We run coffee counters in stations, hospitals and offices, and want a robot arm to work as barista where one person looks after several counters. It takes a filled portafilter of up to 1 kg by the handle, turns it over, knocks it out, holds it under the grinder and brings it back.

Staff reach in beside the arm, so it must stop when it touches someone, and keep its pose and its grip when the supply fails. Steam, splashes and coffee grounds reach it, and it is wiped down daily. No cable may hang between base and wrist. Counter staff must be able to unplug it without tools. Our control box stands below the counter, supplies 24 V DC, talks over RS-485, and cuts the supply at its stop button.

| Need | Target or limit |
|---|---|
| Volume | 1,500 a year |
| Payload at the tool flange, gripper included | 5 kg, sustained over the whole reach |
| Reach, base axis to tool flange | at least 680 mm |
| Speed of every joint | 180°/s |
| Repeatability | ±0.2 mm |
| Turn at the base | at least ±300° |
| Duty | 16 hours a day |
| Supply | 200 W on average, 500 W for seconds |
| Mass with gripper, without control box | at most 17 kg |
| Footprint, plugs included | at most 260 × 200 mm |
| Tool face | ISO 9409-1-50-4-M6 |
| Portafilter handle | tapers from 32 mm at the butt to 26 mm over 90 mm |
| Counter | four M6 holes, 116 mm apart front to back and 100 to 120 mm across; 60 mm cable hole centred 115 mm behind the arm's axis |
| Our existing stands | five M5 threads on a 110 mm circle, 60° apart, sixth place free |

**Design reasoning**

**What 5 kg at full stretch asks**

The worst pose is the arm stretched level. I set the shoulder-to-elbow distance at 289.5 mm, elbow to wrist at 351.2 mm and wrist to flange at 123.2 mm, so the flange reaches 764 mm. The payload alone then loads the shoulder with 5 × 9.81 × 0.764 = 37 N m. The arm's own weight roughly doubles that, to an estimated 77 N m. The elbow is asked for about 41 N m and the wrist pitch for about 9 N m, also estimates.

At 16 hours a day I compare these loads with what gear and motor both sustain, which for the gear is its permissible average torque. The peak rating is for starts and stops.

**Six axes, with the load back in the middle**

A four-axis arm with upright joints cannot turn a portafilter over. A fifth axis allows that, but leaves some headings at the grinder and the knock-out closed. I take six: base, shoulder, elbow, forearm roll, wrist pitch and tool roll.

Links stacked side by side would be simple, but they carry the load out of the base axis's plane. A 79 mm offset would add 5 × 9.81 × 0.079 = 3.9 N m of twist. Instead, a side plate at the shoulder and another at the elbow lead from the joint's outer face to a link that returns to the middle. The flange ends in the base axis's plane. Under each plate's cover the harness and the joint screws can be reached.

**Gears without play**

A planetary gear with 3 arcminutes of play moves the flange 680 × 0.00087 = 0.6 mm. Strain wave gears avoid that play. At 100:1 a 3,000 rpm motor gives 30 rpm, which is the 180°/s asked for.

| Joints | Gear size | Rated / peak | Estimated need | Brake at output |
|---|---|---|---|---|
| Base, shoulder | 20 | 64 / 107 N m | shoulder 77 N m | 140 N m |
| Elbow | 17 | 43 / 70 N m | 41 N m | 80 N m |
| Forearm roll, wrist pitch, tool roll | 14 | 14 / 32 N m | forearm roll and wrist pitch 9 N m each | 32 N m |

The large motor matches its gear: 12 A × 0.072 N m/A × 100 × 0.75 = 65 N m. The base carries no weight about its upright axis, only acceleration, and shares the shoulder's module. Tool roll sees little, because the handle lies along its axis, only 7 mm off it.

The shoulder is short of torque at full stretch. The next stock gear is 85 mm across. With the same walls round it, the joint grows from 92 to 107 mm. In the base, that would also cover the foot's screw heads, whose seats begin 100.5 mm across. So the base keeps its 92 mm joint, but before release the shoulder must get a joint of its own, with the larger gear and a motor that both sustain at least 85 N m, a tenth above the estimated 77. That costs a fourth gear size and some of the 2.3 kg still free under the mass limit. The model doesn't have this joint yet: its shoulder still has the same 92 mm joint as the base.

Forearm roll gets the small gear and motor in an 84 mm housing. Its bought motor, gear, bearing and brake weigh 395 g against 814 g for the medium set, and the elbow and shoulder no longer carry the difference.

**One module, six times**

Each module puts gear, motor, brake and drive board on one axis. One crossed roller bearing carries the output. Four hardened pins take the gear's torque into it: a brake stop of 140 N m on a 27.2 mm circle shears the 3 mm pins at 140 / (4 × 0.0136 × 7.07) = 364 MPa. In the two larger sizes such a stop exceeds the gear's peak torque, so its maker has to confirm the shock limit.

Housings, output hubs, gear spacers and rear plates are round, so they are turned from 6061-T6 and then drilled. Rotor shafts are C45 steel, turned and ground where bearings, brake and wave generator seat. Gears, motors, brakes and bearings are bought.

**Links without seams**

Links of two milled halves would have a seam that collects grounds. Die casting cannot draw a core out of these bends. I sand cast the five links in A356 round sand cores, with 3.3 mm walls, then bore their ends, polish and paint them. The side plates are milled from 6061-T6, because their faces set the joints' alignment. Their covers are moulded in PC-ABS and screwed from the hidden side.

Housings and hubs seat in or against the links. Radial screws draw the necked seats against their shoulders, pins key them, and thin aluminium bands hide the screws.

**Wires that twist instead of hanging outside**

Supply and bus run from drive board to drive board through a tube of 8.2 mm bore in each hollow shaft, which turns with the joint's output and not with the motor. A slip ring would add wear and length. Loose wires can twist if the twist is spread out, so the base's tube reaches 34 mm into the shoulder. A full turn is then spread over 149 mm between the two cable grips, or about 2,400° a metre. The tool roll's wires are worst, at about 3,800° a metre. Only the short gripper lead lies outside, beyond the wrist.

**Holding still when the supply goes**

A coasting motor feeds current back into its supply. If the brakes hung on that rail, it could hold them open. Brake coils and controllers therefore have a rail of their own, which comes through the signal plug. The stop button cuts both rails, and the base board drops the brake rail if the motor rail fails. The gripper has its own brake.

**Taking the handle**

The bought gripper gives 50 N a jaw over 30 mm of stroke. Two silicone pads are hollowed to the handle's taper. Open, their rims stand 36 mm apart and let the 32 mm butt in. With the head hanging, the handle's wide end wedges into the narrowing hollow. Friction adds 2 × 50 × 0.5 = 50 N against a weight of 10 N. The pads are moulded onto aluminium plates, so two screws change a worn one.

**Two hole patterns under one foot**

The foot carries the stands' five holes. A foot that also reached the counter's holes would have to be larger and slotted, so a separate 8 mm stainless plate does that. When the shoulder's brake stops the arm, each of two counter bolts is pulled with 140 / 0.128 / 2 = 547 N, little for M6, which even in A2-50 stainless yields only at 20.1 × 210 = 4,221 N. A loose ABS hood covers plugs and cable hole, and lifts off by hand.

**Assembly and service**

Each module is built and tested on the bench. The arm then grows from the base outward: the next module is plugged to the harness that hangs from the link, slid in and screwed. Each joint gets its band on the way. Covers and hood follow, then gripper and fingers. The main fuse and the cell that keeps the turn counts are changed through the window behind the socket panel.

**Check against the brief**

- Payload: missed near full reach. The shoulder sustains 5 kg to about 630 mm, and 3.3 kg at full stretch; beyond that it works between rated and peak torque. The elbow has only about 2 N m to spare, which 5 kg centred 40 mm beyond the flange would use up. It needs a motor and gear that sustain 45 N m, a tenth above its estimate.
- Reach: met, 764 mm against 680 mm.
- Joint speed: 180°/s by gearing, but not shown under load. Back-EMF then takes about 0.072 × 314 = 22.6 V of the 24 V, so the windings must be checked, and changed if the voltage falls short.
- Repeatability: to be worked out from the gears' hysteresis, then to be tested.
- Base turn: met, ±360° against ±300°.
- Duty of 16 hours: to be tested, above all the twisting wires; gear life and motor heat have to be calculated.
- Supply: 24 V met, and RS-485 by a twisted pair through every joint. The 200 W average is to be tested, since the shoulder alone gives 64 × 3.14 = 201 W at rated torque and full speed. The 500 W peak is to be tested too: the arm relies on the box to limit the current to 500 / 24 = 20.8 A. The brake rail takes 24 × 1.8 = 43 W of this, so the control must cap what the drives draw together.
- Mass: met as drawn, an estimated 14.7 kg against 17 kg.
- Footprint: met, 234 × 176 mm against 260 × 200 mm.
- Tool face and stands: met, four M6 threads on 50 mm and five M5 holes on 110 mm.
- Handle: met by the pads' shape; the hold on a wet handle and during knocking out is to be tested.
- Counter: met. Bolts fit from 92 mm across, where their heads come up to the hood, to 129 mm, and the hood covers the cable hole.
- No hanging cable, plugs freed without tools: met, the M12 plugs unscrew by hand.
- Pose and grip without supply: met. Every joint's brake holds more than its estimated load, and the gripper has its own brake.
- Stopping on contact: to be tested. There are no torque sensors, so motor current has to show the touch. If the forces exceed ISO/TS 15066, sensors must be added or speed cut.
- Steam and splashes: to be tested, once wrist caps and socket panel have the seals they lack.
- Volume: the processes suit 1,500 a year; not costed.

Two more points stay open. The joints have no hard stops, so only the control keeps the wires from overtwisting; stops must be designed in. And 3.3 mm is a thin wall for sand casting, so scrap has to be watched, and the wall thickened if trial castings fail.

design.py (build123d, millimetres) builds the pieces and their assembly, and ends with product, the parts list, where each made piece names the folder of its shop programs. Its other words: bodies: what moves as one, the first standing still; joins: how the copies of a body hold; joints: a tree, each at 0 in the pose drawn; couples: gears, screws, belts and cables; order: each copy with the way it comes from, and how far; show: about six seconds of the product at work; stands: false if it is held, hung or bolted down; mounted: what a wall, door or bench holds; yearly: how many are made in a year; spec: the ratings, loads, sizes and flows of such a product; drives: what moves each axis; tools: tool points with their payload; unit: two parts of one bought reducer or screw; harnesses: wires and cables with their ends, holds and runs, cut to length; tolerances: datums, sizes and fits that matter, by piece. Part 1 of 3:

FILE: design.py
import functools
import math
from bisect import bisect
from collections import defaultdict
from dataclasses import dataclass, replace
from itertools import accumulate

from build123d import *


# Axes in the zero pose: x forward, y to the side plates, z up from the mounting face
J1_Z, J2_Z = 153, 267
J3_X, J3_Z = 53.5, J2_Z + 284.5
J4_X, J4_Z = J3_X + 77.5, 370
J5_Y, J5_Z = 14, J3_Z - 342.5
WRIST_OFFSET = 76
J6_X, FLANGE_Z = J4_X + WRIST_OFFSET, J5_Z - 97
PLATE_Y = 79
ARM_HUB_Z, ELBOW_HUB_Z = J2_Z + 106, J3_Z - 82
BASE_TURN = 90
POSE = (72, -7, -25, 170, 67, 91)
RANGES = ((-360, 360), (-117, 116), (-219, 10), (-360, 360), (-97, 180), (-360, 360))

# Links
WALL = 3.3
BAND_T, BAND_GAP, BAND_HOLE, SEAM = 0.6, 0.3, 2.7, 0.5
BAND_ENDS = (39, 29, 29, 37, 40, 35)  # behind each joint's output face
BAND_SEAMS = (-20, 30, 0, -5, -15, 180)  # degrees round each joint
LEAD_IN, SLIP, SEAT_PLAY, PRESS = 0.4, 0.04, 0.04, 0.02  # the seats are H7/g6
DOWEL_TIGHT, DOWEL_EASY, DOWEL_POSITION = 3 - PRESS, 3.02, 0.02
KEY_D, KEY_L, KEY_PROUD, KEY_BACK, KEY_SLOT = 4, 8, 2.5, 4, 6.5  # a pin keys each seat in its neck
DRAW = 0.05  # the countersinks lie so much deeper in a neck than the threads, and draw the seat against its shoulder
PLATE_T, PLATE_INSET, BACK_T, BACK_INSET, CHANNEL_W, HEAD_ROOM = 8, 2.6, 23, 10, 24, 9
SEAL_CORD, SEAL_Z, SEAL_GROOVE_W, SEAL_GROOVE = 2, 4, 3, 1.1
LINK_FLANGE_T, WRIST_FLOOR = 8, 6
COVER_WALL, COVER_SKIRT, COVER_EDGE, COVER_LIFT = 2.2, 10, 19, 0.2
COVER_SCREW_INSET, BOSS_D, BOSS_PILOT = 14, 6, 2.3
WRIST_TOP, WRIST_FACE, WRIST_STEP, WRIST_BACK, WRIST_EDGE, DRUM_DRAFT = 36, 3, 38.3, 45, 8, 0.02
CAP_D, CAP_HOLE, CAP_T, CAP_SEAT = 54, 51, 1.6, 3.6
CAP_COLLAR_D, CAP_COLLAR, CAP_CATCH, CATCH_ANGLE = 57, 7, 5.6, 30
CAP_SKIRT, TAB_L, TAB_W, TAB_T, TAB_SLOT, CAP_BARB = 4.6, 8.6, 6, 1, 1.2, 0.4
PRY_R, PRY_SLOT, PRY_DEPTH = 28.3, (4, 7, 1.6), 2.8

# Base
FOOT_D, FOOT_T, FOOT_PCD, FOOT_SEAT_D, FOOT_SEAT = 126, 10, 110, 9.5, 4.6
FOOT_ANGLES = (0, 60, 120, 240, 300)
COLUMN_BORE, COLUMN_PCD, COLUMN_STEP, FOOT_FLOOR, BASE_PILLAR = 76, 84, 46, 5, 10
PANEL_X, PANEL_Z, PANEL_W, PANEL_H, PANEL_T, PANEL_WALL = 39, 27, 48, 33, 11, 5
WINDOW_W, WINDOW_H, PANEL_SCREWS = 42, 24, (39, 24)
POWER_SOCKET_X, SIGNAL_SOCKET_X = -12, 14
RATING_Z, RATING_H, RATING_T, RATING_ARC = 48.5, 30, 0.5, 72
RIVET_ARC, RIVET_INSET, RIVET_D, RIVET_DEPTH, RIVET_TIGHT, RIVET_HOLE = 56, 4, 1.5, 2.6, 0.015, 1.8  # the rivets' flutes are left out
MOUNT_L, MOUNT_W, MOUNT_T, MOUNT_SLOTS, MOUNT_SLOT = 140, 176, 8, (84, 156), (32, 8.5)
BOLT_SLOTS, BOLT_SLOT = (116, 108), (28, 6.6)
HOOD_END, HOOD_W, HOOD_H, HOOD_DRAFT, PLINTH_H, PLINTH_STEP = 162, 78, 55, 3, 18, 2
HOOD_PINS, HOOD_RIB, HOOD_RIB_AHEAD = [(-64, -36), (-64, 36)], (1.2, 14), 2.4

# Tool flange, ISO 9409-1-50-4-M6
RING_D, RING_L, BOSS_DIA, BOSS_H, BOSS_CHAMFER, BOSS_NOTCH = 78, 31, 63, 6, 1, 8
RECESS_D, TOOL_PCD, LOBE_R, LOBE_W, LOBE_BLEND = 31.5, 50, 44.75, 28, 4.5
LOBE_FLAT, SOCKET_Z, SOCKET_SEAT, SOCKET_SLOT, SOCKET_FLOOR = 43.5, -18.5, 18, 15, -11.5
CONTACT_X, CONTACT_DEPTH, CONTACT_WINDOW = -23, 1, (6.5, 17, 2.5)
REAR_D, REAR_DEPTH = 70, 11
BOARD_ROOM_D, BOARD_LEDGE_Z, WELL_D, WELL_Z = 51, -15.5, 35, -7.5
COLLAR_PCD, COLLAR_FLOOR, COLLAR_NOTCH = 59, 7.5, 5.5
TOOL_BOARD_D, TOOL_BOARD_PCD = 49, 42
J6_Z = FLANGE_Z + RING_L

# Gripper
ADAPTER_D, ADAPTER_T = 76, 6
GRIPPER_W, GRIPPER_T, GRIPPER_L, GRIPPER_SEAMS = 62, 24, 80, (40, 65)
FLUTES, FLUTE_PITCH, FLUTE_D, SIDE_SCREWS, SIDE_SCREW_D = 3, 5, 1.6, (68.5, 77), 3
GRIPPER_SCREWS = (40, 16)
JAW_X, JAW_W, JAW_H, STROKE = 22, 12, 7, 15
PINION_D, RACK_Z, RACK_H = 9, -7.05, 4
CARRIER_L, CARRIER_W, CARRIER_T, FINGER_SCREWS = 24, 24, 10, 14
FINGER_L, FINGER_W, FINGER_TIP, FINGER_T, FINGER_STRAIGHT, FINGER_EDGE = 142, 36, 24, 10, 50, 1.5
PAD_L, PAD_W, PAD_H, PAD_T, PAD_FROM, PAD_RISE = 90, 46, 22, 14, 11, 7
HANDLE_BUTT, HANDLE_NECK = 32, 26  # the tapered handle of the 58 mm portafilter that goes with the hand
PAD_PLATE_T, PAD_RIM, PAD_SCREWS, PAD_WELL = 3, 0.8, 60, 8
PAD_KEY_D, PAD_KEY_HEAD, PAD_KEY_GRID = 4, 7, (24, 32, 4, 2)

# Inside every joint
RATIO = 100
HUB_WEB, HUB_RIM, HUB_SPIGOT, HUB_WALL, HUB_PILOT, OUTPUT_SCREWS = 6, 11, 2, 6.5, 4, 8
COLLAR_Z, NECK_Z, SEAT_Z = -11.5, -16.5, -28
HUB_SCREW_Z, BAND_SCREW_Z, NECK_SCREW_Z = -5.5, -14, -22
BEARING_BORE, BEARING_D, BEARING_W = 15, 24, 5
BEARING_SEAT, WASHER_H, BEARING_FLOAT = BEARING_D + 0.03, 0.8, 0.3  # the front bearing is bonded; the rear one floats on a wave washer
SHAFT_END, SHAFT_BODY, SHAFT_BORE = 14, 17, 11
SHAFT_TIGHT, CODE_PLAY = 0.03, 0.02  # the shaft's ends are ground h6, for the H6 bores of wave generator and brake hub
TUBE_D, TUBE_BORE, BUSH_D, BUSH_L, TUBE_SEAL_W, LIP_SEAL_W = 10, 8.2, 12, 6, 3, 4
TUBE_NOSE_D, TUBE_NOSE_L, TUBE_EDGE, TUBE_PAST = 9, 1.5, 0.2, 1.5  # the nose is smaller than the seal's free lip
GRIP_D, GRIP_H, GRIP_FLANGE, GRIP_NECK, GRIP_BEAD = 10, 4, 1, 7, 0.9
GRIP_SHANK, GRIP_TIGHT, GRIP_MOUTH, GRIP_OVER = 4, 0.2, 6.2, 0.3
STUD_D, STUD_R, PEG_W, PEG_FROM, PEG_TO = 2, 5, 2.3, 5.3, 7
TIE_W, TIE_T, TIE_HEAD, GRIP_TIE_Z = 2, 0.9, 3.4, (GRIP_FLANGE + GRIP_H - GRIP_BEAD) / 2
FLEX_PINS, FLEX_PIN_L, FLEX_PIN_DEPTH, FLEX_PIN_PLAY = 4, 6, 3.1, 0.01
FLEX_BOSS, FLEX_WALL, GEAR_WALL, WINDING, WINDING_GAP = 3, 0.4, 5, 3, 0.5
REAR_PLATE_T, REAR_PILOT, BRAKE_SEAT = 3, 1.5, 6
CODE_RING_D, CODE_HUB_L, MAGNET_T = 20, 3.5, 2.5
BOARD_D, BOARD_T, BOARD_GAP, PILLAR_PCD = 62, 1.6, 9, 55
LEAD_ANGLE, LEAD_R, LEAD_SLOT = -30, 26.5, 8
PLUG_ANGLE, PLUG_R, PLUG_PINS, PEG_AHEAD, PEG_SPREAD = 240, 15.5, -12, 4.32, 3.85  # Micro-Fit 3.0 right-angle headers
WAY_ANGLE, WAY_W = 105, 2.5  # the slot by which a drive board leaves the onward wires
ONWARD_R, ONWARD_PINS, ONWARD_PEG_AHEAD, ONWARD_SPREAD = 17.5, -15, 9.68, 7.5  # Nano-Fit right-angle header
SUPPLY_PLUG, BASE_PLUG = (-18, -14), (-19, 3)


@dataclass
class Size:
    """A joint's sizes."""
    name: str
    radius: float
    seat_screws: int
    link_pcd: int
    screws: int
    gear: int
    gear_d: int
    gear_pcd: int
    gear_count: int
    gear_screw: int
    teeth_d: float
    cup_l: float
    spline_t: float
    boss_d: float
    flex_pcd: float
    flex_pilot: int
    flex_screw: int
    flex_pin: float
    o_ring_d: int
    cord: float
    roller_w: int
    race_d: int
    land_d: int
    pilot_d: int
    output_pcd: int
    output_m: int
    stator_d: int
    rotor_d: int
    stack: int
    amps: float
    rated: int
    peak: int
    brake_d: int
    brake_l: int
    brake_torque: float
    brake_watts: int
    tube_top: int = HUB_SPIGOT
    variant: str = ""
    varied: tuple = ()

    def __post_init__(self):
        self.seat_d = 2 * self.radius - 8
        self.neck_d = 2 * (self.radius - BAND_T)
        self.turning_neck_d = 2 * self.radius - 2
        self.cup_room_d = self.teeth_d + 1.8
        self.seal_d = self.land_d + 7
        self.spigot_d = self.output_pcd + 9
        self.pin_pcd = self.boss_d - self.flex_pin - 1.8
        self.case_d = self.stator_d + 10
        self.case_pcd = self.stator_d + 5
        self.brake_pcd = self.brake_d - 6
        self.flange_pcd = 2 * self.radius - 19
        self.flange_bore = self.flange_pcd - 11
        self.plate_bore = self.flange_bore - 6
        self.lead_r = min(LEAD_R, self.stator_d / 2 - 4)
        self.groove = 0.8 * self.cord
        self.pillar_l = self.brake_l + BOARD_GAP
        self.roller_z = -HUB_WEB - 1 - self.roller_w
        self.race_z = self.roller_z + (self.roller_w - LIP_SEAL_W) / 2
        self.wall_z = self.roller_z - self.cup_l
        self.head_z = self.wall_z - GEAR_WALL + 0.5 + self.gear_screw
        self.motor_z = self.wall_z - 1 - BEARING_W
        self.stack_z = self.wall_z - GEAR_WALL - WINDING_GAP - WINDING
        self.end_z = self.stack_z - self.stack - WINDING - WINDING_GAP - REAR_PILOT
        self.brake_z = self.end_z - REAR_PLATE_T
        self.rear_bearing_z = self.brake_z + WASHER_H + BEARING_W
        self.ring_z = self.brake_z - self.brake_l - 0.5
        self.board_z = self.brake_z - self.pillar_l

    def piece(self, kind):
        return f"{self.variant if kind in self.varied else self.name} {kind}"


# Rated is the gear's permissible average torque, and within amps x 0.072 N m/A x 100 x 0.75; peak is its limit for starts and stops, at up to twice the current
LARGE = Size("Large", radius=46, seat_screws=12, link_pcd=54, screws=8,
             gear=20, gear_d=70, gear_pcd=62, gear_count=12, gear_screw=40, teeth_d=50.8, cup_l=29, spline_t=7.5, boss_d=32, flex_pcd=24, flex_pilot=16, flex_screw=10, flex_pin=3, o_ring_d=55, cord=1,
             roller_w=13, race_d=50, land_d=45, pilot_d=24, output_pcd=36, output_m=5,
             stator_d=68, rotor_d=40, stack=20, amps=12, rated=64, peak=107, brake_d=48, brake_l=15, brake_torque=1.4, brake_watts=8)
MEDIUM = Size("Medium", radius=42, seat_screws=12, link_pcd=48, screws=8,
              gear=17, gear_d=60, gear_pcd=54, gear_count=12, gear_screw=40, teeth_d=43.2, cup_l=26.5, spline_t=6.5, boss_d=27.2, flex_pcd=19.5, flex_pilot=12, flex_screw=8, flex_pin=2.5, o_ring_d=47, cord=1,
              roller_w=12, race_d=41, land_d=35, pilot_d=18, output_pcd=28, output_m=4,
              stator_d=60, rotor_d=34, stack=18, amps=8, rated=43, peak=70, brake_d=44, brake_l=13, brake_torque=0.8, brake_watts=6)
SMALL = Size("Small", radius=37.5, seat_screws=8, link_pcd=42, screws=6,
             gear=14, gear_d=50, gear_pcd=44, gear_count=8, gear_screw=35, teeth_d=35.6, cup_l=23.5, spline_t=6, boss_d=23, flex_pcd=17, flex_pilot=12, flex_screw=8, flex_pin=2, o_ring_d=38, cord=0.7,
             roller_w=11, race_d=34, land_d=28, pilot_d=14, output_pcd=22, output_m=3,
             stator_d=50, rotor_d=29, stack=8, amps=3, rated=14, peak=32, brake_d=39, brake_l=10, brake_torque=0.32, brake_watts=4, tube_top=4)
# J1 and J4 turn a full turn each way: their cable tubes reach on into the link, so that the wires twist over a greater length
WAIST = replace(LARGE, tube_top=34, variant="Waist", varied=("cable tube",))
WIDE = replace(SMALL, radius=MEDIUM.radius, tube_top=20, variant="Wide", varied=("housing", "output hub", "cable tube"))
SIZES = (WAIST, LARGE, MEDIUM, WIDE, SMALL, SMALL)
NECKED = (0, 3, 5)  # these joints' hubs sit in a neck; the others are screwed to a face
GRIP_BORES = (4, 4, 4, 3, 3, 2)
PITCH = {2.5: 0.45, 3: 0.5, 4: 0.7, 5: 0.8, 6: 1, 12: 1, 16: 1.5}
CLEARANCE = {2.5: 2.9, 3: 3.4, 4: 4.5, 5: 5.5, 6: 6.6}
LOW = (Align.CENTER, Align.CENTER, Align.MIN)
HIGH = (Align.CENTER, Align.CENTER, Align.MAX)
FLIP = Rot(180, 0, 0)


# ---------------------------------------------------------------- patterns, holes and turned outlines

def bolt_circle(pcd, count, z, start=0, flip=False):
    """Places on a pitch circle, their z pointing out of the face."""
    return [Rot(0, 0, start + 360 * k / count) * Pos(pcd / 2, 0, z) * Rot(180 * flip, 0, 0) for k in range(count)]


def radial_ring(d, count, z):
    """Places round a cylinder, their z pointing outward."""
    return [Rot(0, 0, 360 * k / count) * Pos(d / 2, 0, z) * Rot(0, 90, 0) for k in range(count)]


def corners(spacing, z):
    return [Pos(x * spacing[0] / 2, y * spacing[1] / 2, z) for x in (-1, 1) for y in (-1, 1)]


def on(frame, places):
    return [frame * place for place in places]


def point(frame, x=0, y=0, z=0):
    return [round(v, 4) for v in (frame * Pos(x, y, z)).position]


def heading(frame, x=0, y=0, z=1):
    return [round(v, 7) for v in (frame * Pos(x, y, z)).position - frame.position]


def plain(places, d, depth, **more):
    return [dict(at=point(p), along=heading(p, z=-1), d=d, depth=depth, **more) for p in places]


def cleared(places, m, depth):
    return plain(places, CLEARANCE[m], depth + 2)


def sunk(places, m, depth):
    return plain(places, CLEARANCE[m], depth + 2, countersink=round(2.24 * m + 0.4, 2))


def tapped(places, m, depth, run_out=3):
    return plain(places, round(m - PITCH[m], 2), depth + run_out * PITCH[m], tap=m, tap_depth=depth, pitch=PITCH[m])


def reamed(places, d, depth):
    return plain(places, round(d - 0.2, 1), depth, ream=d)


def spun(outline):
    """A solid of revolution about z from (radius, z) corners."""
    return Solid.revolve(Face(Wire.make_polygon([(r, 0, z) for r, z in outline])), 360, Axis.Z)


def drill(holes):
    """Cuts the holes, with drill point, thread and countersink, from the piece being built."""
    cutters = []
    for h in holes:
        r, deep = h.get("ream", h["d"]) / 2, h["depth"]
        mouth = [(r, -0.3)]
        if "tap" in h:
            mouth = [(h["tap"] / 2, -0.3), (h["tap"] / 2, h["tap_depth"]), (r, h["tap_depth"])]
        if "countersink" in h:
            mouth = [(h["countersink"] / 2 + 0.3, -0.3), (r, h["countersink"] / 2 - r)]
        cutters.append(Plane(h["at"], z_dir=h["along"]).location * Rot(0, 0, 17) * spun([(0, -0.3), *mouth, (r, deep), (0, deep + 0.3 * h["d"])]))
    add(cutters, mode=Mode.SUBTRACT)


def stepped(z, steps, inside=False, chamfer=LEAD_IN):
    """The corners (radius, z) of a stepped outside or bore from z downward; steps are (diameter, down to z). Every outer edge has a lead-in."""
    way, line = -1 if inside else 1, []
    for k, (d, to) in enumerate(steps):
        for at, other, first in ((z, k - 1, True), (to, k + 1, False)):
            c = min(chamfer, way * (d - steps[other][0]) / 2) if 0 <= other < len(steps) else chamfer
            edge = [(d / 2 - way * c, at), (d / 2, at - c if first else at + c)] if c > 0 and d else [(d / 2, at)]
            line += edge if first else edge[::-1]
        z = to
    return [p for p, q in zip(line, [None, *line]) if not q or math.dist(p, q) > 1e-6]


def half_section(outside, inside):
    """The sketch between an outside and a bore, to be revolved about z."""
    return Face(Wire.make_polygon([(r, 0, z) for r, z in (*outside, *inside[::-1])]))


def ring(outer, inner, top, bottom):
    return spun([(inner / 2, top), (outer / 2, top), (outer / 2, bottom), (inner / 2, bottom)])


def toward(degrees):
    """The direction that x takes when turned about y."""
    return math.cos(math.radians(degrees)), 0, -math.sin(math.radians(degrees))


# Each joint's output face in the zero pose, clocked so that its plugs face the incoming harness
FACES = [
    Pos(0, 0, J1_Z) * Rot(0, 0, -45),
    Plane((0, PLATE_Y, J2_Z), toward(60), (0, 1, 0)).location,
    Plane((J3_X, PLATE_Y, J3_Z), toward(90), (0, 1, 0)).location,
    Pos(J4_X, 0, J4_Z) * Rot(0, 0, 120) * FLIP,
    Plane((J4_X, J5_Y, J5_Z), toward(240), (0, 1, 0)).location,
    Pos(J6_X, 0, J6_Z) * Rot(0, 0, 180) * FLIP,
]
ARM_SPAN, ELBOW_SPAN = ARM_HUB_Z - J2_Z, math.hypot(J4_X - J3_X, ELBOW_HUB_Z - J3_Z)
ARM_PLATE = Plane((0, PLATE_Y, J2_Z), (0, 0, 1), (0, 1, 0)).location
ELBOW_PLATE = Plane((J3_X, PLATE_Y, J3_Z), (J4_X - J3_X, 0, ELBOW_HUB_Z - J3_Z), (0, 1, 0)).location
PANEL = Plane((-PANEL_X, 0, PANEL_Z), (0, -1, 0), (-1, 0, 0)).location
BASE_FLOOR = Pos(0, 0, FOOT_FLOOR) * Rot(0, 0, 180)  # the cell faces the window behind the socket panel, and slides out through it
TOOL = Pos(J6_X, 0, FLANGE_Z) * FLIP
FOREARM_LINE, WRIST_CENTRE = Pos(J4_X, 0, 0), Pos(J4_X, 0, J5_Z)


# ---------------------------------------------------------------- flowing skins

def fair(rows, count):
    """That many rows at even steps on a fair curve, led by the given rows."""
    rows = [[2 * a - b for a, b in zip(rows[0], rows[1])], *rows, [2 * a - b for a, b in zip(rows[-1], rows[-2])]]
    out = []
    for i in range(count):
        s = i * (len(rows) - 3) / (count - 1)
        k = min(int(s), len(rows) - 4)
        t = s - k
        weights = ((1 - t) ** 3, 3 * t ** 3 - 6 * t * t + 4, -3 * t ** 3 + 3 * t * t + 3 * t + 1, t ** 3)
        out.append([sum(w * v for w, v in zip(weights, column)) / 6 for column in zip(*rows[k:k + 4])])
    return out


def slope(form, p):
    here = form(p)
    return [(form([v + 0.01 * (i == k) for i, v in enumerate(p)]) - here) / 0.01 for k in range(3)]


def limb(*beads):
    """A round limb through beads (x, y, z, radius), domed at its ends. Like every form, it gives a point's height above its skin."""
    spans = [(*a, b[0] - a[0], b[1] - a[1], b[2] - a[2]) for a, b in zip(beads, beads[1:])]

    def form(p):
        least = math.inf
        for x, y, z, r, u, v, w in spans:
            x, y, z = p[0] - x, p[1] - y, p[2] - z
            t = min(max((x * u + y * v + z * w) / (u * u + v * v + w * w), 0), 1)
            least = min(least, math.hypot(x - t * u, y - t * v, z - t * w) - r)
        return least
    return form


def blade(rows):
    """A flattened limb along z through rows (z, half width, outer y, widest y, inner y, fullness); it ends round about its first row."""
    heights = [r[0] for r in rows]

    def size(p):
        k = min(max(bisect(heights, p[2]), 1), len(rows) - 1)
        t = min(max((p[2] - heights[k - 1]) / (heights[k] - heights[k - 1]), 0), 1)
        z, half, outer, mid, inner, n = [u + (v - u) * t for u, v in zip(rows[k - 1], rows[k])]
        return ((math.hypot(p[0], p[2] - z) / half) ** n + (abs(p[1] - mid) / (mid - outer if p[1] < mid else inner - mid)) ** n) ** (1 / n)

    def above(p, near):
        """The height of p over the skin, as the skin lies by a point near it."""
        rise = slope(size, near)
        return (size(near) - 1 + sum(g * (a - b) for g, a, b in zip(rise, p, near))) / max(math.hypot(*rise), 0.02)

    def form(p):
        height = above(p, p)
        if not -2 * WALL < height < 0:
            return height
        rise = slope(size, p)  # the wall is taken square to the skin
        return above(p, [a - height * g / math.hypot(*rise) for a, g in zip(p, rise)])
    return form


def blended(one, other, radius):
    """Two forms joined, with a fillet in the crease between them."""
    def form(p):
        a, b = one(p), other(p)
        if abs(a - b) > 1.5 * radius:
            return min(a, b)
        reach = radius * (1 - sum(u * v for u, v in zip(slope(one, p), slope(other, p))))
        return min(a, b) - (reach - abs(a - b)) ** 2 / (4 * reach) if reach > abs(a - b) + 1e-9 else min(a, b)
    return form


def cross_section(form, wall, plane, rays=120, around=40):
    """The form's outline in a plane, a wall below its skin, as four splines."""
    fine, r = [], 20
    o, u, v = tuple(plane.origin), tuple(plane.x_dir), tuple(plane.y_dir)
    for k in range(rays + 1):
        ray = [a * math.sin(math.tau * k / rays) + b * math.cos(math.tau * k / rays) for a, b in zip(u, v)]
        height = functools.cache(lambda r: form([a + r * b for a, b in zip(o, ray)]) + wall)
        while r > 1 and height(r) > 0:
            r -= 1
        while height(r + 1) <= 0:
            r += 1
        fine.append(Vector(o) + Vector(ray) * (r + height(r) / (height(r) - height(r + 1))))
    run = [0, *accumulate((b - a).length for a, b in zip(fine, fine[1:]))]
    spots = [(bisect(run, s := run[-1] * k / around) - 1, s) for k in range(around)]
    points = [fine[i] + (fine[i + 1] - fine[i]) * ((s - run[i]) / (run[i + 1] - run[i])) for i, s in spots] * 2
    way = lambda k: ((points[k + 1] - points[k - 1]) * 8 - (points[k + 2] - points[k - 2])) / 12
    n = around // 4
    return Wire([Edge.make_spline(points[k:k + n + 1], [way(k) / k, way(k + n) / k], parameters=[j * k for j in range(n + 1)], scale=False) for k in range(n // 2, around, n)])


def lofted(form, stations, wall=0.0):
    """The form as one solid, or the room a wall inside it. A station is a line across the link: x, then y and z at each side."""
    planes = [Plane((x, (y0 + y1) / 2, (z0 + z1) / 2), (0, y0 - y1, z0 - z1), (0, z1 - z0, y0 - y1)) for x, y0, z0, y1, z1 in stations]
    return Solid.make_loft([cross_section(form, wall, plane) for plane in planes])


R1, R2, R3 = LARGE.radius, MEDIUM.radius, SMALL.radius
BAND_Y = PLATE_Y - BAND_ENDS[1]
DOME_Y, TUBE_Y, CRANK_Y, ELBOW_BEND = -9, 8, -17, 42

SHOULDER_FORM = blended(
    limb(*fair([(0, 0, 130, R1), (0, 0, 170, R1), (0, 0, 205, R1), (0, DOME_Y, 240, R1), (0, DOME_Y, 255, R1), (0, DOME_Y, J2_Z, R1)], 14)),
    limb((0, DOME_Y, J2_Z, R1), (0, PLATE_Y, J2_Z, R1)), 3)
SHOULDER_STATIONS = fair([
    (0, 46, J1_Z, -46, J1_Z), (0, 46, 173, -46, 177), (0, 45, 192, -48, 204), (0, 44, 206, -52, 235), (0, 43, 214, -54, 268),
    (0, 43, 218, -44, 300), (0, 45, 220, -12, 314), (0, 47, 221, 20, 313), (0, BAND_Y, 221, BAND_Y, 313)], 30)

ARM_SPINE = [(0, TUBE_Y, ARM_HUB_Z), (0, TUBE_Y, 410), (0, TUBE_Y, 448), (0, TUBE_Y, 478), (10, -12, 516), (J3_X, CRANK_Y, J3_Z)]
ARM_FORM = blended(
    blended(limb((0, PLATE_Y, ARM_HUB_Z, R1), (0, TUBE_Y + 3, ARM_HUB_Z, R1)), limb(*fair([(*p, R2) for p in ARM_SPINE], 18)), 10),
    limb((J3_X, CRANK_Y, J3_Z, R2), (J3_X, PLATE_Y, J3_Z, R2)), 7)
ARM_STATIONS = fair([
    (0, PLATE_Y, 419, PLATE_Y, 327), (0, 70, 419, 56, 327), (0, 62, 419, 32, 327), (0, 56, 420, 4, 327), (0, 52, 422, -25, 340), (0, 50, 427, -36, 370),
    (0, 50, 436, -34, 400), (0, 50, 450, -34, 428), (0, 50, 466, -34, 455), (3, 47, 480, -38, 482), (9, 44, 490, -46, 510), (20, 42, 497, -54, 540),
    (36, 41, 502, -50, 570), (48, 42, 506, -28, 594), (J3_X, 44, 508, -2, 594), (J3_X, 47, 509, 24, 594), (J3_X, BAND_Y, 509, BAND_Y, 594)], 56)

ELBOW_SPINE = fair([(0, max(k, 0) * ELBOW_BEND, ELBOW_HUB_Z + min(k, 0) * ELBOW_BEND, R2) for k in range(-2, 3)], 33)
ELBOW_FORM = blended(limb(*ELBOW_SPINE[:17]), limb(*ELBOW_SPINE[16:]), 10)
ELBOW_BAND_Z = J4_Z + BAND_ENDS[3]
ELBOW_STATIONS = fair([
    (0, 42, ELBOW_BAND_Z, -42, ELBOW_BAND_Z), (0, 42, 414, -42, 427), (0, 42, 420, -42, 449), (0, 43, 424, -42, 475), (0, 46, 426, -28, 502),
    (0, 50, 427, 2, 512), (0, 56, 427, 29, 512), (0, 66, 427, 55, 512), (0, PLATE_Y, 427, PLATE_Y, 512)], 28)

CHEEK = (R3, -91, -71, -60, 2.5)
FOREARM_ROWS = [
    (J5_Z, *CHEEK), (230, *CHEEK), (260, 37, -90, -70, -60, 2.5), (287, 36, -88, -68, -56, 2.5), (310, 36, -76, -59, -44, 2.4), (329, 38, -55, -34, -14, 2.2),
    (343, 41, -43, -8, 30, 2), (355, R2, -R2, 0, R2, 2), (362, R2, -R2, 0, R2, 2), (380, R2, -R2, 0, R2, 2)]
FOREARM_BARREL = [(z, *CHEEK[:3], 10000, CHEEK[4]) for z in (J5_Z, J5_Z + 0.01)]
FOREARM_FORM = blended(blade(fair(FOREARM_ROWS, 200)), blade(FOREARM_BARREL), 10)
FOREARM_BAND_Y = J5_Y - BAND_ENDS[4]
FOREARM_STATIONS = fair([
    (0, 42, J4_Z, -42, J4_Z), (0, 42, 360, -42, 360), (0, 40, 351, -42, 351), (0, 28, 342, -44, 342), (0, 4, 332, -50, 333), (0, -21, 319, -61, 322),
    (0, -44, 302, -76, 306), (0, -56, 281, -86, 283), (0, -59, 261, -90, 255), (0, -58, 252, -90, 228), (0, -57, 250, -90, 205), (0, -56, 249, -86, 182),
    (0, -53, 247, -68, 171), (0, -43, 247, -46, 171), (0, FOREARM_BAND_Y, 247, FOREARM_BAND_Y, 171)], 58)


# ---------------------------------------------------------------- links

def joint_neck(k):
    """The neck under a band that takes joint k's housing"""
    s, end = SIZES[k], -BAND_ENDS[k]
    return spun([(s.seat_d / 2, end - 2), (s.seat_d / 2, NECK_Z - LEAD_IN), (s.seat_d / 2 + LEAD_IN, NECK_Z), (s.neck_d / 2, NECK_Z), (s.neck_d / 2, end), (s.radius - 1.5, end - 3)])


def hub_neck(s):
    """The neck under a band that goes over an output hub, with its stop"""
    r = s.seat_d / 2
    return spun([(r - 2, 3), (r - 2, 0), (r, 0), (r, LEAD_IN - HUB_RIM), (r + LEAD_IN, -HUB_RIM), (s.turning_neck_d / 2, -HUB_RIM), (s.turning_neck_d / 2, 0), (s.radius - 1.5, 9)])


def plate_flange(s):
    """The inner flange that a side plate is screwed to"""
    return spun([(s.flange_bore / 2, 0), (s.radius - 1.5, 0), (s.radius - 1.5, -LINK_FLANGE_T - 10), (s.radius - 4, -LINK_FLANGE_T - 2), (s.radius - 6, -LINK_FLANGE_T), (s.flange_bore / 2, -LINK_FLANGE_T)])


def neck_screws(s, deeper=0.0):
    return radial_ring(s.neck_d, s.seat_screws, NECK_SCREW_Z - deeper)


def hub_screws(s, deeper=0.0):
    return radial_ring(s.turning_neck_d, s.seat_screws, HUB_SCREW_Z + deeper)


def seat_key(kind, s):
    """Where the key pin leaves the seat of a housing ("joint") or a hub, between two screws."""
    return Rot(0, 0, 180 / s.seat_screws) * radial_ring(s.seat_d, 1, KEY_BACK - HUB_RIM if kind == "hub" else NECK_Z - KEY_BACK)[0]


def key_slot(kind, s):
    """The slot for the key pin, open at the neck's mouth"""
    return seat_key(kind, s) * Pos(KEY_BACK if kind == "hub" else -KEY_BACK, 0, 0) * Box(2 * KEY_SLOT, KEY_D + SLIP, 10, mode=Mode.PRIVATE)


def link_screws(s, z):
    return bolt_circle(s.link_pcd, s.screws, z, 180 / s.screws)


def link_dowel(s, z):
    return bolt_circle(s.link_pcd, 1, z)


def flange_screws(s, z):
    return bolt_circle(s.flange_pcd, s.screws, z, 180 / s.screws)


def flange_dowels(s, z):
    return bolt_circle(s.flange_pcd, 2, z)


# The two ends of each cast link: kind, joint, and place in the link's own frame
LINK_ENDS = {
    "Shoulder": [("hub", 0, FACES[0]), ("joint", 1, FACES[1])],
    "Upper arm": [("flange", 1, ARM_PLATE * Pos(ARM_SPAN, 0, 0)), ("joint", 2, FACES[2])],
    "Elbow": [("flange", 2, FOREARM_LINE.inverse() * ELBOW_PLATE * Pos(ELBOW_SPAN, 0, 0)), ("joint", 3, FOREARM_LINE.inverse() * FACES[3])],
    "Forearm": [("hub", 3, FOREARM_LINE.inverse() * FACES[3]), ("joint", 4, FOREARM_LINE.inverse() * FACES[4])],
}
SKINS = {"Shoulder": (SHOULDER_FORM, SHOULDER_STATIONS), "Upper arm": (ARM_FORM, ARM_STATIONS), "Elbow": (ELBOW_FORM, ELBOW_STATIONS), "Forearm": (FOREARM_FORM, FOREARM_STATIONS)}


def end_holes(kind, k, place):
    s = SIZES[k]
    if kind == "flange":
        return tapped(on(place, flange_screws(s, 0)), 4, LINK_FLANGE_T + 4) + reamed(on(place, flange_dowels(s, 0)), DOWEL_TIGHT, LINK_FLANGE_T + 4)
    return sunk(on(place, hub_screws(s, DRAW) if kind == "hub" else neck_screws(s, DRAW)), 3, 4)


def cast_link(name):
    with BuildPart() as link:
        add(lofted(*SKINS[name]))
        add(lofted(*SKINS[name], WALL), mode=Mode.SUBTRACT)
        for kind, k, place in LINK_ENDS[name]:
            add(place * (joint_neck(k) if kind == "joint" else hub_neck(SIZES[k]) if kind == "hub" else plate_flange(SIZES[k])))
        add([place * key_slot(kind, SIZES[k]) for kind, k, place in LINK_ENDS[name] if kind != "flange"], mode=Mode.SUBTRACT)
        drill([hole for end in LINK_ENDS[name] for hole in end_holes(*end)])
    return link.part


def make_shoulder():
    return cast_link("Shoulder")


def make_upper_arm():
    return cast_link("Upper arm")


def make_elbow():
    return cast_link("Elbow")


def make_forearm():
    return cast_link("Forearm")


WRIST_J5, WRIST_J6 = (WRIST_CENTRE.inverse() * face for face in FACES[4:])
WRIST_CAPS = [Pos(0, WRIST_BACK, 0) * Rot(-90, 0, 0), Pos(WRIST_OFFSET, 0, WRIST_TOP) * Rot(0, 0, 180)]
BRIDGE_ROWS = [(6, 43, -35, 35), (WRIST_OFFSET - 10, 33, -23, 32)]  # x, back y, bottom z, top z


def wrist_body(wall=0.0):
    """Drum, bridge and barrel of the wrist, or the room a wall inside them."""
    floor, face = J5_Y + WRIST_FLOOR, WRIST_FACE * bool(wall)
    with BuildPart() as body:
        for x, back, bottom, top in BRIDGE_ROWS:
            with BuildSketch(Plane.YZ.offset(x)) as row:
                Polygon((face + wall, bottom + wall), (back - wall, bottom + wall + 1), (back - wall, top - wall - 1), (face + wall, top - wall), align=None)
                fillet(row.vertices().group_by(Axis.X)[-1], 12 - wall)
        loft()
        if wall:
            add(Rot(-90, 0, 0) * ring(2 * R3, 0, floor, 0), mode=Mode.SUBTRACT)
        with BuildSketch() as drum:
            start, end = (floor, WRIST_BACK - CAP_SEAT) if wall else (face, WRIST_BACK)
            Polygon((0, start), *[(R3 - wall - DRUM_DRAFT * y, y) for y in (start, end)], (0, end), align=None)
            fillet(drum.vertices().group_by(Axis.Y)[-1].sort_by(Axis.X)[-1], WRIST_EDGE - wall)
        revolve(axis=Axis.Y)
        with BuildSketch(Plane.XZ.shift_origin((WRIST_OFFSET, 0, 0))) as barrel:
            start, end = J6_Z + BAND_ENDS[5] - J5_Z, WRIST_TOP - CAP_SEAT * bool(wall)
            Polygon((0, start), (R3 - wall, start), (R3 - wall, end), (0, end), align=None)
            fillet(barrel.vertices().group_by(Axis.Y)[-1].sort_by(Axis.X)[-1], WRIST_EDGE - wall)
        revolve(axis=Axis((WRIST_OFFSET, 0, 0), (0, 0, 1)))
        if not wall:
            fillet(body.edges(Select.NEW), 2)
    return body.part


def cap_collar():
    """The collar behind a cap's opening"""
    return spun([(0, -CAP_T), (CAP_COLLAR_D / 2 + 3, -CAP_T), (CAP_COLLAR_D / 2, -CAP_COLLAR), (0, -CAP_COLLAR)])


def catch_at(depth):
    """A point of the machined cone behind a cap's opening."""
    return CAP_HOLE / 2 + (depth - CAP_CATCH) * math.tan(math.radians(CATCH_ANGLE)), -depth


def cap_opening():
    seat = CAP_D / 2 + 0.15
    return spun([(0, 1), (seat, 1), (seat, -CAP_T), (CAP_HOLE / 2, -CAP_T), catch_at(CAP_CATCH), catch_at(TAB_L), (0, -TAB_L)])


def pry_slot():
    """It reaches under the cap's rim, beside a tab"""
    with BuildSketch() as sketch, Locations((PRY_R, 0)):
        RectangleRounded(*PRY_SLOT)
    return sketch.sketch


def wrist_holes():
    return end_holes("joint", 5, WRIST_J6) + cleared([WRIST_J5 * p * FLIP for p in link_screws(SMALL, 0)], 4, WRIST_FLOOR) + reamed([WRIST_J5 * p * FLIP for p in link_dowel(SMALL, 0)], DOWEL_EASY, WRIST_FLOOR + 2)


def make_wrist():
    outer, room, slot = wrist_body(), wrist_body(WALL), extrude(pry_slot(), PRY_DEPTH, both=True)
    with BuildPart() as wrist:
        add(outer)
        add(room, mode=Mode.SUBTRACT)
        with Locations((WRIST_STEP, WRIST_FACE, 0)):
            Box(4 * R3, R3, 4 * R3, align=(Align.MAX, Align.MAX, Align.CENTER), mode=Mode.SUBTRACT)
        add(WRIST_J6 * joint_neck(5))
        add(WRIST_J6 * key_slot("joint", SMALL), mode=Mode.SUBTRACT)
        with Locations(WRIST_J5):
            add(ring(SMALL.seat_d + 1, 0, 0, -HUB_RIM), mode=Mode.SUBTRACT)
            add(spun([(0, 0), (SMALL.spigot_d / 2 + LEAD_IN, 0), (SMALL.spigot_d / 2, LEAD_IN), (SMALL.spigot_d / 2, WRIST_FLOOR), (0, WRIST_FLOOR)]), mode=Mode.SUBTRACT)
        with Locations(WRIST_CAPS):
            add(cap_collar())
            add([cap_opening(), slot], mode=Mode.SUBTRACT)
        drill(wrist_holes())
    return wrist.part


def make_wrist_cap():
    """Two springy tabs hold it. Their catches slope, so a blade under the rim levers it out."""
    r = CAP_HOLE / 2 - 0.05
    crest = CAP_CATCH + CAP_BARB / math.tan(math.radians(CATCH_ANGLE))
    with BuildPart() as cap:
        outside = [(CAP_D / 2 - 0.05, 0), (CAP_D / 2, -CAP_T), (r, -CAP_T), (r, -CAP_CATCH), (r + CAP_BARB, -crest), (r - 0.15, -TAB_L)]
        revolve(half_section(outside, [(0, 0), (0, -CAP_T), (r - TAB_T, -CAP_T), (r - TAB_T + 0.15, -TAB_L)]), Axis.Z)
        with Locations([(0, side * (CAP_D + TAB_W) / 2, -CAP_SKIRT) for side in (-1, 1)]):
            Box(CAP_D, CAP_D, TAB_L, align=HIGH, mode=Mode.SUBTRACT)
        with Locations([(0, side * (TAB_SLOT + TAB_W) / 2, -CAP_T) for side in (-1, 1)]):
            Box(CAP_D, TAB_SLOT, TAB_L, align=HIGH, mode=Mode.SUBTRACT)
    return cap.part


def cover_screws(s, span, z):
    return [Pos(span / 2, side * (s.radius - COVER_SCREW_INSET), z) * FLIP for side in (-1, 1)]


def plate_holes(k, place, span):
    """Holes from the cover's side: to the hub, to the cast link, and for the tie mount."""
    s, hub, far = SIZES[k], place.inverse() * FACES[k], Pos(span, 0, 0)
    return (cleared(on(hub, link_screws(s, PLATE_T)) + on(far, flange_screws(s, PLATE_T)), 4, PLATE_T)
            + reamed(on(hub, link_dowel(s, PLATE_T)) + on(far, flange_dowels(s, PLATE_T)), DOWEL_EASY, PLATE_T + 2)
            + tapped([Pos(span / 2, 7, PLATE_T)], 3, 4.8))


def plate_reliefs(s, span):
    """Where the plate's back is cut away for screw heads, the outer dowel and the cover's bosses."""
    return [(p.position.X, p.position.Y) for p in on(Pos(span, 0, 0), flange_screws(s, 0) + flange_dowels(s, 0)[:1]) + cover_screws(s, span, 0)]


def plate_outline(s, span, inset):
    with BuildSketch() as sketch, Locations((span / 2, 0)):
        SlotCenterToCenter(span, 2 * (s.radius - inset))
    return sketch.sketch


def side_plate(k, place, span):
    """A deep back fills the cover and stiffens the plate; the harness lies in its channel."""
    s = SIZES[k]
    edge, groove, back = (plate_outline(s, span, inset) for inset in (PLATE_INSET, PLATE_INSET + SEAL_GROOVE, BACK_INSET))
    with BuildPart() as plate:
        extrude(edge, PLATE_T)
        extrude(Pos(0, 0, SEAL_Z) * (edge - groove), SEAL_GROOVE_W / 2, both=True, mode=Mode.SUBTRACT)
        with BuildSketch(Plane.XY.offset(PLATE_T)):
            add(back)
            Circle((s.link_pcd + HEAD_ROOM) / 2, mode=Mode.SUBTRACT)
            Rectangle(span, CHANNEL_W, align=(Align.MIN, Align.CENTER), mode=Mode.SUBTRACT)
            with Locations(plate_reliefs(s, span)):
                Circle(HEAD_ROOM / 2, mode=Mode.SUBTRACT)
        extrude(amount=BACK_T - PLATE_T)
        Hole(s.spigot_d / 2)
        with Locations((span, 0)):
            Hole(s.plate_bore / 2)
        chamfer(plate.edges().group_by(Axis.Z)[0].filter_by(GeomType.CIRCLE).sort_by(SortBy.RADIUS)[0], LEAD_IN)
        drill(plate_holes(k, place, span) + sunk(cover_screws(s, span, 0), 3, PLATE_T))
    return plate.part


def make_cover_seal(s, span):
    """A ring of sponge cord in the plate's edge, which the cover's skirt squeezes by a third"""
    r = s.radius - (PLATE_INSET + SEAL_GROOVE + COVER_WALL) / 2
    with BuildPart() as seal:
        with BuildSketch(Plane.YZ, mode=Mode.PRIVATE) as cord, Locations((r, SEAL_Z)):
            Circle(SEAL_CORD / 2)
        revolve(cord.sketch, Axis.Z, 180)
        extrude(cord.sketch, span, dir=(1, 0, 0))
        add(seal.part.rotate(Axis((span / 2, 0, 0), (0, 0, 1)), 180))
    return seal.part


def make_arm_plate():
    return side_plate(1, ARM_PLATE, ARM_SPAN)


def make_elbow_plate():
    return side_plate(2, ELBOW_PLATE, ELBOW_SPAN)


def cover_body(s, span, wall=0.0):
    """A crowned pill with a drafted skirt, or the room a wall inside it."""
    centre = Vector(s.radius - 0.2 - COVER_EDGE, COVER_SKIRT)
    edge = [centre + Vector(COVER_EDGE - wall, 0).rotate(Axis.Z, angle) for angle in (1.2, 35, 70)]
    top = (0, edge[2].Y + edge[2].X * math.tan(math.radians(10)))
    with BuildPart() as body:
        with BuildSketch(Plane.YZ, mode=Mode.PRIVATE) as half:
            with BuildLine():
                Polyline(top, (0, COVER_LIFT), (s.radius - wall, COVER_LIFT), edge[0])
                ThreePointArc(*edge)
                TangentArc(top, edge[2], tangent=(1, 0))
            make_face()
        revolve(half.sketch, Axis.Z, 180)
        extrude(half.sketch, span, dir=(1, 0, 0))
        add(body.part.rotate(Axis((span / 2, 0, 0), (0, 0, 1)), 180))
    return body.part


def screw_boss(length):
    return spun([(0, 0), (BOSS_D / 2, 0), (BOSS_D / 2 + length * 0.011, length), (0, length)])


def boss_pilot(depth):
    return spun([(0, 0), (BOSS_PILOT / 2, 0), (BOSS_PILOT / 2 - depth * 0.01, depth), (0, depth)])


def side_cover(s, span):
    outer, room, clip = (cover_body(s, span, wall) for wall in (0, COVER_WALL, COVER_WALL / 2))
    with BuildPart() as cover:
        add(outer)
        add(room, mode=Mode.SUBTRACT)
        for place in cover_screws(s, span, PLATE_T):
            add((place * FLIP * screw_boss(30)) & clip)
            add(place * FLIP * boss_pilot(10), mode=Mode.SUBTRACT)
    return cover.part


def make_arm_cover():
    return side_cover(LARGE, ARM_SPAN)


def make_elbow_cover():
    return side_cover(MEDIUM, ELBOW_SPAN)


def band_edges(k):
    """The wrist's drum covers the fifth joint's hub; the other bands cover theirs."""
    return COLLAR_Z if k == 4 else -SEAM, 0.2 - BAND_ENDS[k]


def make_band(k):
    """A springy strip wrapped over both rows of screws; one screw clamps its two ends."""
    r = SIZES[k].radius
    with BuildPart() as band:
        add(ring(2 * r, 2 * (r - BAND_T), *band_edges(k)))
        with Locations((r, 0, BAND_SCREW_Z)):
            Box(4, BAND_GAP, 4 * r, mode=Mode.SUBTRACT)
            Cylinder(BAND_HOLE / 2, 4, rotation=(0, 90, 0), mode=Mode.SUBTRACT)
    return band.part


# ---------------------------------------------------------------- base

def foot_circle(pcd, z, flip=False):
    return [p for angle in FOOT_ANGLES for p in bolt_circle(pcd, 1, z, angle, flip)]


def pillar_places(z, flip=True):
    return bolt_circle(PILLAR_PCD, 3, z, 60, flip)


def mounting_plate_sketch():
    with BuildSketch() as sketch:
        RectangleRounded(MOUNT_L, MOUNT_W, 4)
        with Locations(corners(MOUNT_SLOTS, 0)):
            SlotOverall(*MOUNT_SLOT, mode=Mode.SUBTRACT)
        with Locations(corners(BOLT_SLOTS, 0)):
            SlotOverall(*BOLT_SLOT, rotation=90, mode=Mode.SUBTRACT)
    return sketch.sketch


def hood_pins(z):
    return [Pos(x, y, z) for x, y in HOOD_PINS]


def mounting_plate_holes():
    return tapped(foot_circle(FOOT_PCD, 0), 5, MOUNT_T + 2) + reamed(hood_pins(0), DOWEL_TIGHT, MOUNT_T + 2)


def make_mounting_plate():
    with BuildPart() as plate:
        extrude(mounting_plate_sketch(), -MOUNT_T)
        drill(mounting_plate_holes())
    return plate.part


def foot_outline():
    return stepped(FOOT_T + 2, [(COLUMN_BORE - SLIP, FOOT_T), (FOOT_D, 0)], chamfer=0.8), stepped(FOOT_T + 2, [(COLUMN_BORE - 8, FOOT_FLOOR), (0, 0)], True)


def foot_holes():
    return cleared(foot_circle(FOOT_PCD, FOOT_SEAT), 5, FOOT_SEAT) + sunk(foot_circle(COLUMN_PCD, 0, True), 4, FOOT_T) + tapped(on(BASE_FLOOR, pillar_places(0, False)), 2.5, FOOT_FLOOR + 1)


def make_foot():
    with BuildPart() as foot:
        revolve(half_section(*foot_outline()), Axis.Z)
        with Locations(foot_circle(FOOT_PCD, FOOT_SEAT)):
            Cylinder(FOOT_SEAT_D / 2, FOOT_T, align=LOW, mode=Mode.SUBTRACT)
        drill(foot_holes())
    return foot.part


def column_outline():
    top = J1_Z + NECK_Z
    return (stepped(top, [(LARGE.neck_d, J1_Z - BAND_ENDS[0]), (2 * R1, FOOT_T)], chamfer=0.3),
            stepped(top, [(LARGE.seat_d, COLUMN_STEP), (COLUMN_BORE, FOOT_T)], True))


def rating_rivets(r):
    return [Rot(0, 0, 180 + side * RIVET_ARC / 2) * radial_ring(2 * r, 1, z)[0] for side in (-1, 1) for z in (RATING_Z + RIVET_INSET, RATING_Z + RATING_H - RIVET_INSET)]


def column_holes():
    return (end_holes("joint", 0, FACES[0]) + tapped(foot_circle(COLUMN_PCD, FOOT_T, True), 4, 12) + tapped(on(PANEL, corners(PANEL_SCREWS, 0)), 3, 10)
            + plain(rating_rivets(R1), RIVET_D, RIVET_DEPTH))


def window_sketch():
    with BuildSketch() as sketch:
        SlotOverall(WINDOW_W, WINDOW_H)
    return sketch.sketch


def make_base_column():
    with BuildPart() as column:
        revolve(half_section(*column_outline()), Axis.Z)
        with Locations(PANEL):
            Box(2 * R1, 2 * (PANEL_Z - FOOT_T), R1, align=LOW, mode=Mode.SUBTRACT)
        extrude(PANEL * window_sketch(), -12, mode=Mode.SUBTRACT)
        add(FACES[0] * key_slot("joint", LARGE), mode=Mode.SUBTRACT)
        drill(column_holes())
    return column.part


def rating_plate_holes():
    return plain(rating_rivets(R1 + RATING_T), RIVET_HOLE, RATING_T + 1)


def make_rating_plate():
    with BuildPart() as plate:
        with BuildSketch(Plane.XZ.rotated((0, 0, 180 - RATING_ARC / 2))), Locations((R1, RATING_Z)):
            Rectangle(RATING_T, RATING_H, align=Align.MIN)
        revolve(axis=Axis.Z, revolution_arc=RATING_ARC)
        drill(rating_plate_holes())
    return plate.part


def panel_holes():
    return (sunk(corners(PANEL_SCREWS, PANEL_T), 3, PANEL_T) + tapped([Pos(POWER_SOCKET_X, 0, PANEL_T)], 16, PANEL_WALL + 3)
            + tapped([Pos(SIGNAL_SOCKET_X, 0, PANEL_T)], 12, PANEL_WALL + 2))


def panel_sketch():
    with BuildSketch() as sketch:
        RectangleRounded(PANEL_W, PANEL_H, 3)
    return sketch.sketch


def make_socket_panel():
    with BuildPart() as panel:
        extrude(panel_sketch(), PANEL_T)
        extrude(window_sketch(), PANEL_T - PANEL_WALL, mode=Mode.SUBTRACT)
        drill(panel_holes())
    return panel.part

def hood_body(wall=0.0):
    """The hood over the plugs, or the room a wall inside it; it ends against the column."""
    top = HOOD_H - MOUNT_T - wall
    with BuildPart() as body:
        with BuildSketch(Plane.XY.offset(-MOUNT_T)), Locations((HOOD_W / 4 - HOOD_END / 2, 0)):
            SlotCenterToCenter(HOOD_END - HOOD_W / 2, HOOD_W - 2 * wall)
        extrude(amount=top + MOUNT_T, taper=HOOD_DRAFT)
        fillet(body.edges().group_by(Axis.Z)[-1], 4 - wall)
        with BuildSketch(Plane.XY.offset(-MOUNT_T)), Locations((HOOD_W / 4 - HOOD_END / 2, 0)):
            SlotCenterToCenter(HOOD_END - HOOD_W / 2, HOOD_W + 2 * (PLINTH_STEP - wall))
        plinth = extrude(amount=PLINTH_H - wall / 4, taper=HOOD_DRAFT)
        extrude(plinth.faces().sort_by(Axis.Z)[-1], 3 * PLINTH_STEP, taper=30)
        if not wall:
            with Locations((0, 0, -MOUNT_T)):
                Cone(R1 + 0.6, R1 + 1.6, HOOD_H, align=LOW, mode=Mode.SUBTRACT)
    return body.part


def make_plug_hood():
    """It drops onto plate and counter, a pin in the corner behind each rib, and lifts off for the plugs. It is open underneath, where the cables go down through the counter"""
    outer, room, clip = (hood_body(wall) for wall in (0, COVER_WALL, COVER_WALL / 2))
    with BuildPart() as hood:
        add(outer)
        add(room, mode=Mode.SUBTRACT)
        with BuildSketch():
            Rectangle(MOUNT_L + 1, MOUNT_W)
        extrude(amount=-MOUNT_T, taper=-3, mode=Mode.SUBTRACT)
        Cone(FOOT_D / 2 + 1, FOOT_D / 2 + 0.5, FOOT_T + 0.5, align=LOW, mode=Mode.SUBTRACT)
        with BuildSketch(mode=Mode.PRIVATE) as ribs, Locations([(x + HOOD_RIB_AHEAD, y) for x, y in HOOD_PINS]):
            Rectangle(*HOOD_RIB)
        add(extrude(ribs.sketch, HOOD_H, taper=-0.6, mode=Mode.PRIVATE) & clip)
    return hood.part


def make_base_board():
    with BuildPart() as board:
        Cylinder(BOARD_D / 2, BOARD_T, align=LOW)
        with Locations(pillar_places(0)):
            Hole(1.35)
        with Locations(Pos(*SUPPLY_PLUG) * Pos(PEG_AHEAD, 0), *(Pos(*BASE_PLUG) * Pos(PEG_AHEAD, side * PEG_SPREAD) for side in (-1, 1))):
            Hole(1.5)
    return board.part


# ---------------------------------------------------------------- joint modules

def gear_screws(s, z):
    return bolt_circle(s.gear_pcd, s.gear_count, z, 180 / s.gear_count)


def case_screws(s, z):
    return bolt_circle(s.case_pcd, 4, z, 15, True)


def brake_screws(s, z):
    return bolt_circle(s.brake_pcd, 3, z, 30, True)


def output_screws(s, z):
    return bolt_circle(s.output_pcd, OUTPUT_SCREWS, z)


def output_dowel(s, z):
    return bolt_circle(s.output_pcd, 1, z, 180 / OUTPUT_SCREWS)


def flex_screws(s, z):
    return bolt_circle(s.flex_pcd, OUTPUT_SCREWS, z, 180 / OUTPUT_SCREWS, True)


def flex_pins(s, z):
    """Between the screws, whose heads keep them in. The pins alone bear the brake's torque, at under 370 MPa of shear."""
    return bolt_circle(s.pin_pcd, FLEX_PINS, z, 0, True)


def joints_with(s, kind):
    """The joints that share this piece."""
    return {k for k, size in enumerate(SIZES) if size.piece(kind) == s.piece(kind)}


def housing_outline(s):
    return (stepped(COLLAR_Z, [(s.neck_d, NECK_Z), (s.seat_d - SEAT_PLAY, SEAT_Z), (s.case_d, s.end_z)]),
            stepped(COLLAR_Z, [(s.gear_d, s.wall_z), (BEARING_D - 3, s.wall_z - 1), (BEARING_SEAT, s.wall_z - GEAR_WALL), (s.stator_d - 2, s.stack_z), (s.stator_d, s.end_z)], True, 0.3))


def seat_holes(kind, s, wall):
    """For the radial screws and the key pin; blind in a thick wall."""
    depth = wall + 1.5 if wall < 10 else 7
    return tapped(radial_ring(s.seat_d, s.seat_screws, HUB_SCREW_Z if kind == "hub" else NECK_SCREW_Z), 3, depth) + reamed([seat_key(kind, s)], KEY_D - PRESS, depth)


def housing_holes(s):
    band_screws = [Rot(0, 0, BAND_SEAMS[k]) * radial_ring(s.neck_d, 1, BAND_SCREW_Z)[0] for k in sorted(joints_with(s, "housing"))]
    pillar_tips = pillar_places(s.end_z) if s.stator_d < PILLAR_PCD else []
    return (seat_holes("joint", s, (s.seat_d - s.gear_d) / 2) + tapped(band_screws, 2.5, 5.5)
            + tapped(gear_screws(s, s.wall_z), 3, GEAR_WALL + 1) + tapped(case_screws(s, s.end_z), 2.5, 8) + plain(pillar_tips, 2.9, 1.6))


def make_housing(s):
    with BuildPart() as housing:
        revolve(half_section(*housing_outline(s)), Axis.Z)
        drill(housing_holes(s))
    return housing.part


def hub_outline(s):
    """The bore centres the hub on the roller bearing's pilot."""
    return (stepped(HUB_SPIGOT, [(s.spigot_d - SLIP, 0), (s.seat_d - SEAT_PLAY, -HUB_RIM)]),
            stepped(HUB_SPIGOT, [(s.pilot_d, -HUB_WEB), (s.seat_d - 2 * HUB_WALL, -HUB_RIM)], True))


def hub_holes(s):
    users = joints_with(s, "output hub")
    holes = cleared(output_screws(s, HUB_SPIGOT), s.output_m, HUB_WEB + HUB_SPIGOT) + reamed(output_dowel(s, HUB_SPIGOT), DOWEL_EASY, HUB_WEB + HUB_SPIGOT + 2)
    if users.intersection(NECKED):
        holes += seat_holes("hub", s, HUB_WALL - 1)
    if users.difference(NECKED):
        holes += tapped(link_screws(s, 0), 4, HUB_WEB + 1.5) + reamed(link_dowel(s, 0), DOWEL_TIGHT, HUB_WEB + 2)
    return holes


def make_hub(s):
    with BuildPart() as hub:
        revolve(half_section(*hub_outline(s)), Axis.Z)
        drill(hub_holes(s))
    return hub.part


def spacer_outline(s):
    low = s.wall_z + s.spline_t
    return stepped(s.roller_z, [(s.gear_d - 0.1, low)], chamfer=0.3), stepped(s.roller_z, [(s.cup_room_d, low)], True, 0.2)


def spacer_holes(s):
    return cleared(gear_screws(s, s.roller_z), 3, s.cup_l - s.spline_t)


def make_spacer(s):
    with BuildPart() as spacer:
        revolve(half_section(*spacer_outline(s)), Axis.Z)
        drill(spacer_holes(s))
    return spacer.part


def rear_plate_outline(s):
    """The bearing goes in from the brake's side, and floats between the lip and the wave washer."""
    lip = s.rear_bearing_z + BEARING_FLOAT
    return (stepped(lip + 0.9, [(BEARING_D + 5, s.end_z + REAR_PILOT), (s.stator_d - SLIP, s.end_z), (s.case_d, s.brake_z)]),
            stepped(lip + 0.9, [(BEARING_D - 3, lip), (BEARING_SEAT, s.brake_z)], True, 0.3))


def rear_plate_holes(s):
    return cleared(case_screws(s, s.brake_z), 2.5, REAR_PLATE_T) + tapped(brake_screws(s, s.brake_z) + pillar_places(s.brake_z), 2.5, REAR_PLATE_T + REAR_PILOT + 1)


def lead_slot(s):
    """The way out for the motor's leads."""
    with BuildSketch() as sketch, PolarLocations((s.lead_r + s.case_d / 2) / 2, 1, LEAD_ANGLE):
        SlotCenterToCenter(s.case_d / 2 - s.lead_r, LEAD_SLOT)
    return sketch.sketch


def make_rear_plate(s):
    with BuildPart() as plate:
        revolve(half_section(*rear_plate_outline(s)), Axis.Z)
        extrude(lead_slot(s), s.brake_z, mode=Mode.SUBTRACT)
        drill(rear_plate_holes(s))
    return plate.part


def shaft_outline(s):
    top, end = s.wall_z + s.spline_t, s.ring_z - CODE_HUB_L
    journal = BEARING_BORE + 0.01
    return (stepped(top, [(SHAFT_END + SHAFT_TIGHT, s.motor_z + BEARING_W - 0.1), (journal, s.motor_z), (SHAFT_BODY + 0.8, s.stack_z), (SHAFT_BODY - SLIP, s.rear_bearing_z), (journal, s.brake_z - 1), (SHAFT_END + SHAFT_TIGHT, end)], chamfer=0.2),
            stepped(top, [(SHAFT_BORE, end + BUSH_L), (BUSH_D, end)], True, 0.2))


def make_rotor_shaft(s):
    with BuildPart() as shaft:
        revolve(half_section(*shaft_outline(s)), Axis.Z)
    return shaft.part


def tube_ends(s):
    return s.tube_top, s.ring_z - CODE_HUB_L - TUBE_PAST


def tube_outline(s):
    """The nose opens the lip seal and finds the bush; the bore's edges are broken for the wires."""
    top, end = tube_ends(s)
    return [*stepped(top, [(TUBE_D, end)])[:2], (TUBE_D / 2, end + TUBE_NOSE_L), (TUBE_NOSE_D / 2, end)], stepped(top, [(TUBE_BORE, end)], True, TUBE_EDGE)


def grip_studs(d, z):
    """A board's thickness under the flange of a cable grip that is seated at z."""
    return on(Rot(0, 0, 90), radial_ring(d, 2, z - BOARD_T - STUD_D / 2))


def tube_holes(s):
    return plain(grip_studs(TUBE_D, s.tube_top)[:1], STUD_D + 0.1, TUBE_D + 1)


def make_cable_tube(s):
    """It is bonded in the roller bearing's inner ring, and draws out of the joint with it."""
    with BuildPart() as tube:
        revolve(half_section(*tube_outline(s)), Axis.Z)
        drill(tube_holes(s))
    return tube.part


def grip_bore(bore):
    """A grip's bore is a little over its size, and 0.4 to 0.6 under its bundle."""
    r = (bore + GRIP_OVER) / 2
    return [(r + 0.4, GRIP_H), (r, GRIP_H - 0.4), (r, GRIP_FLANGE), (GRIP_MOUTH / 2 - 0.2, -1), (GRIP_MOUTH / 2, -GRIP_SHANK)]
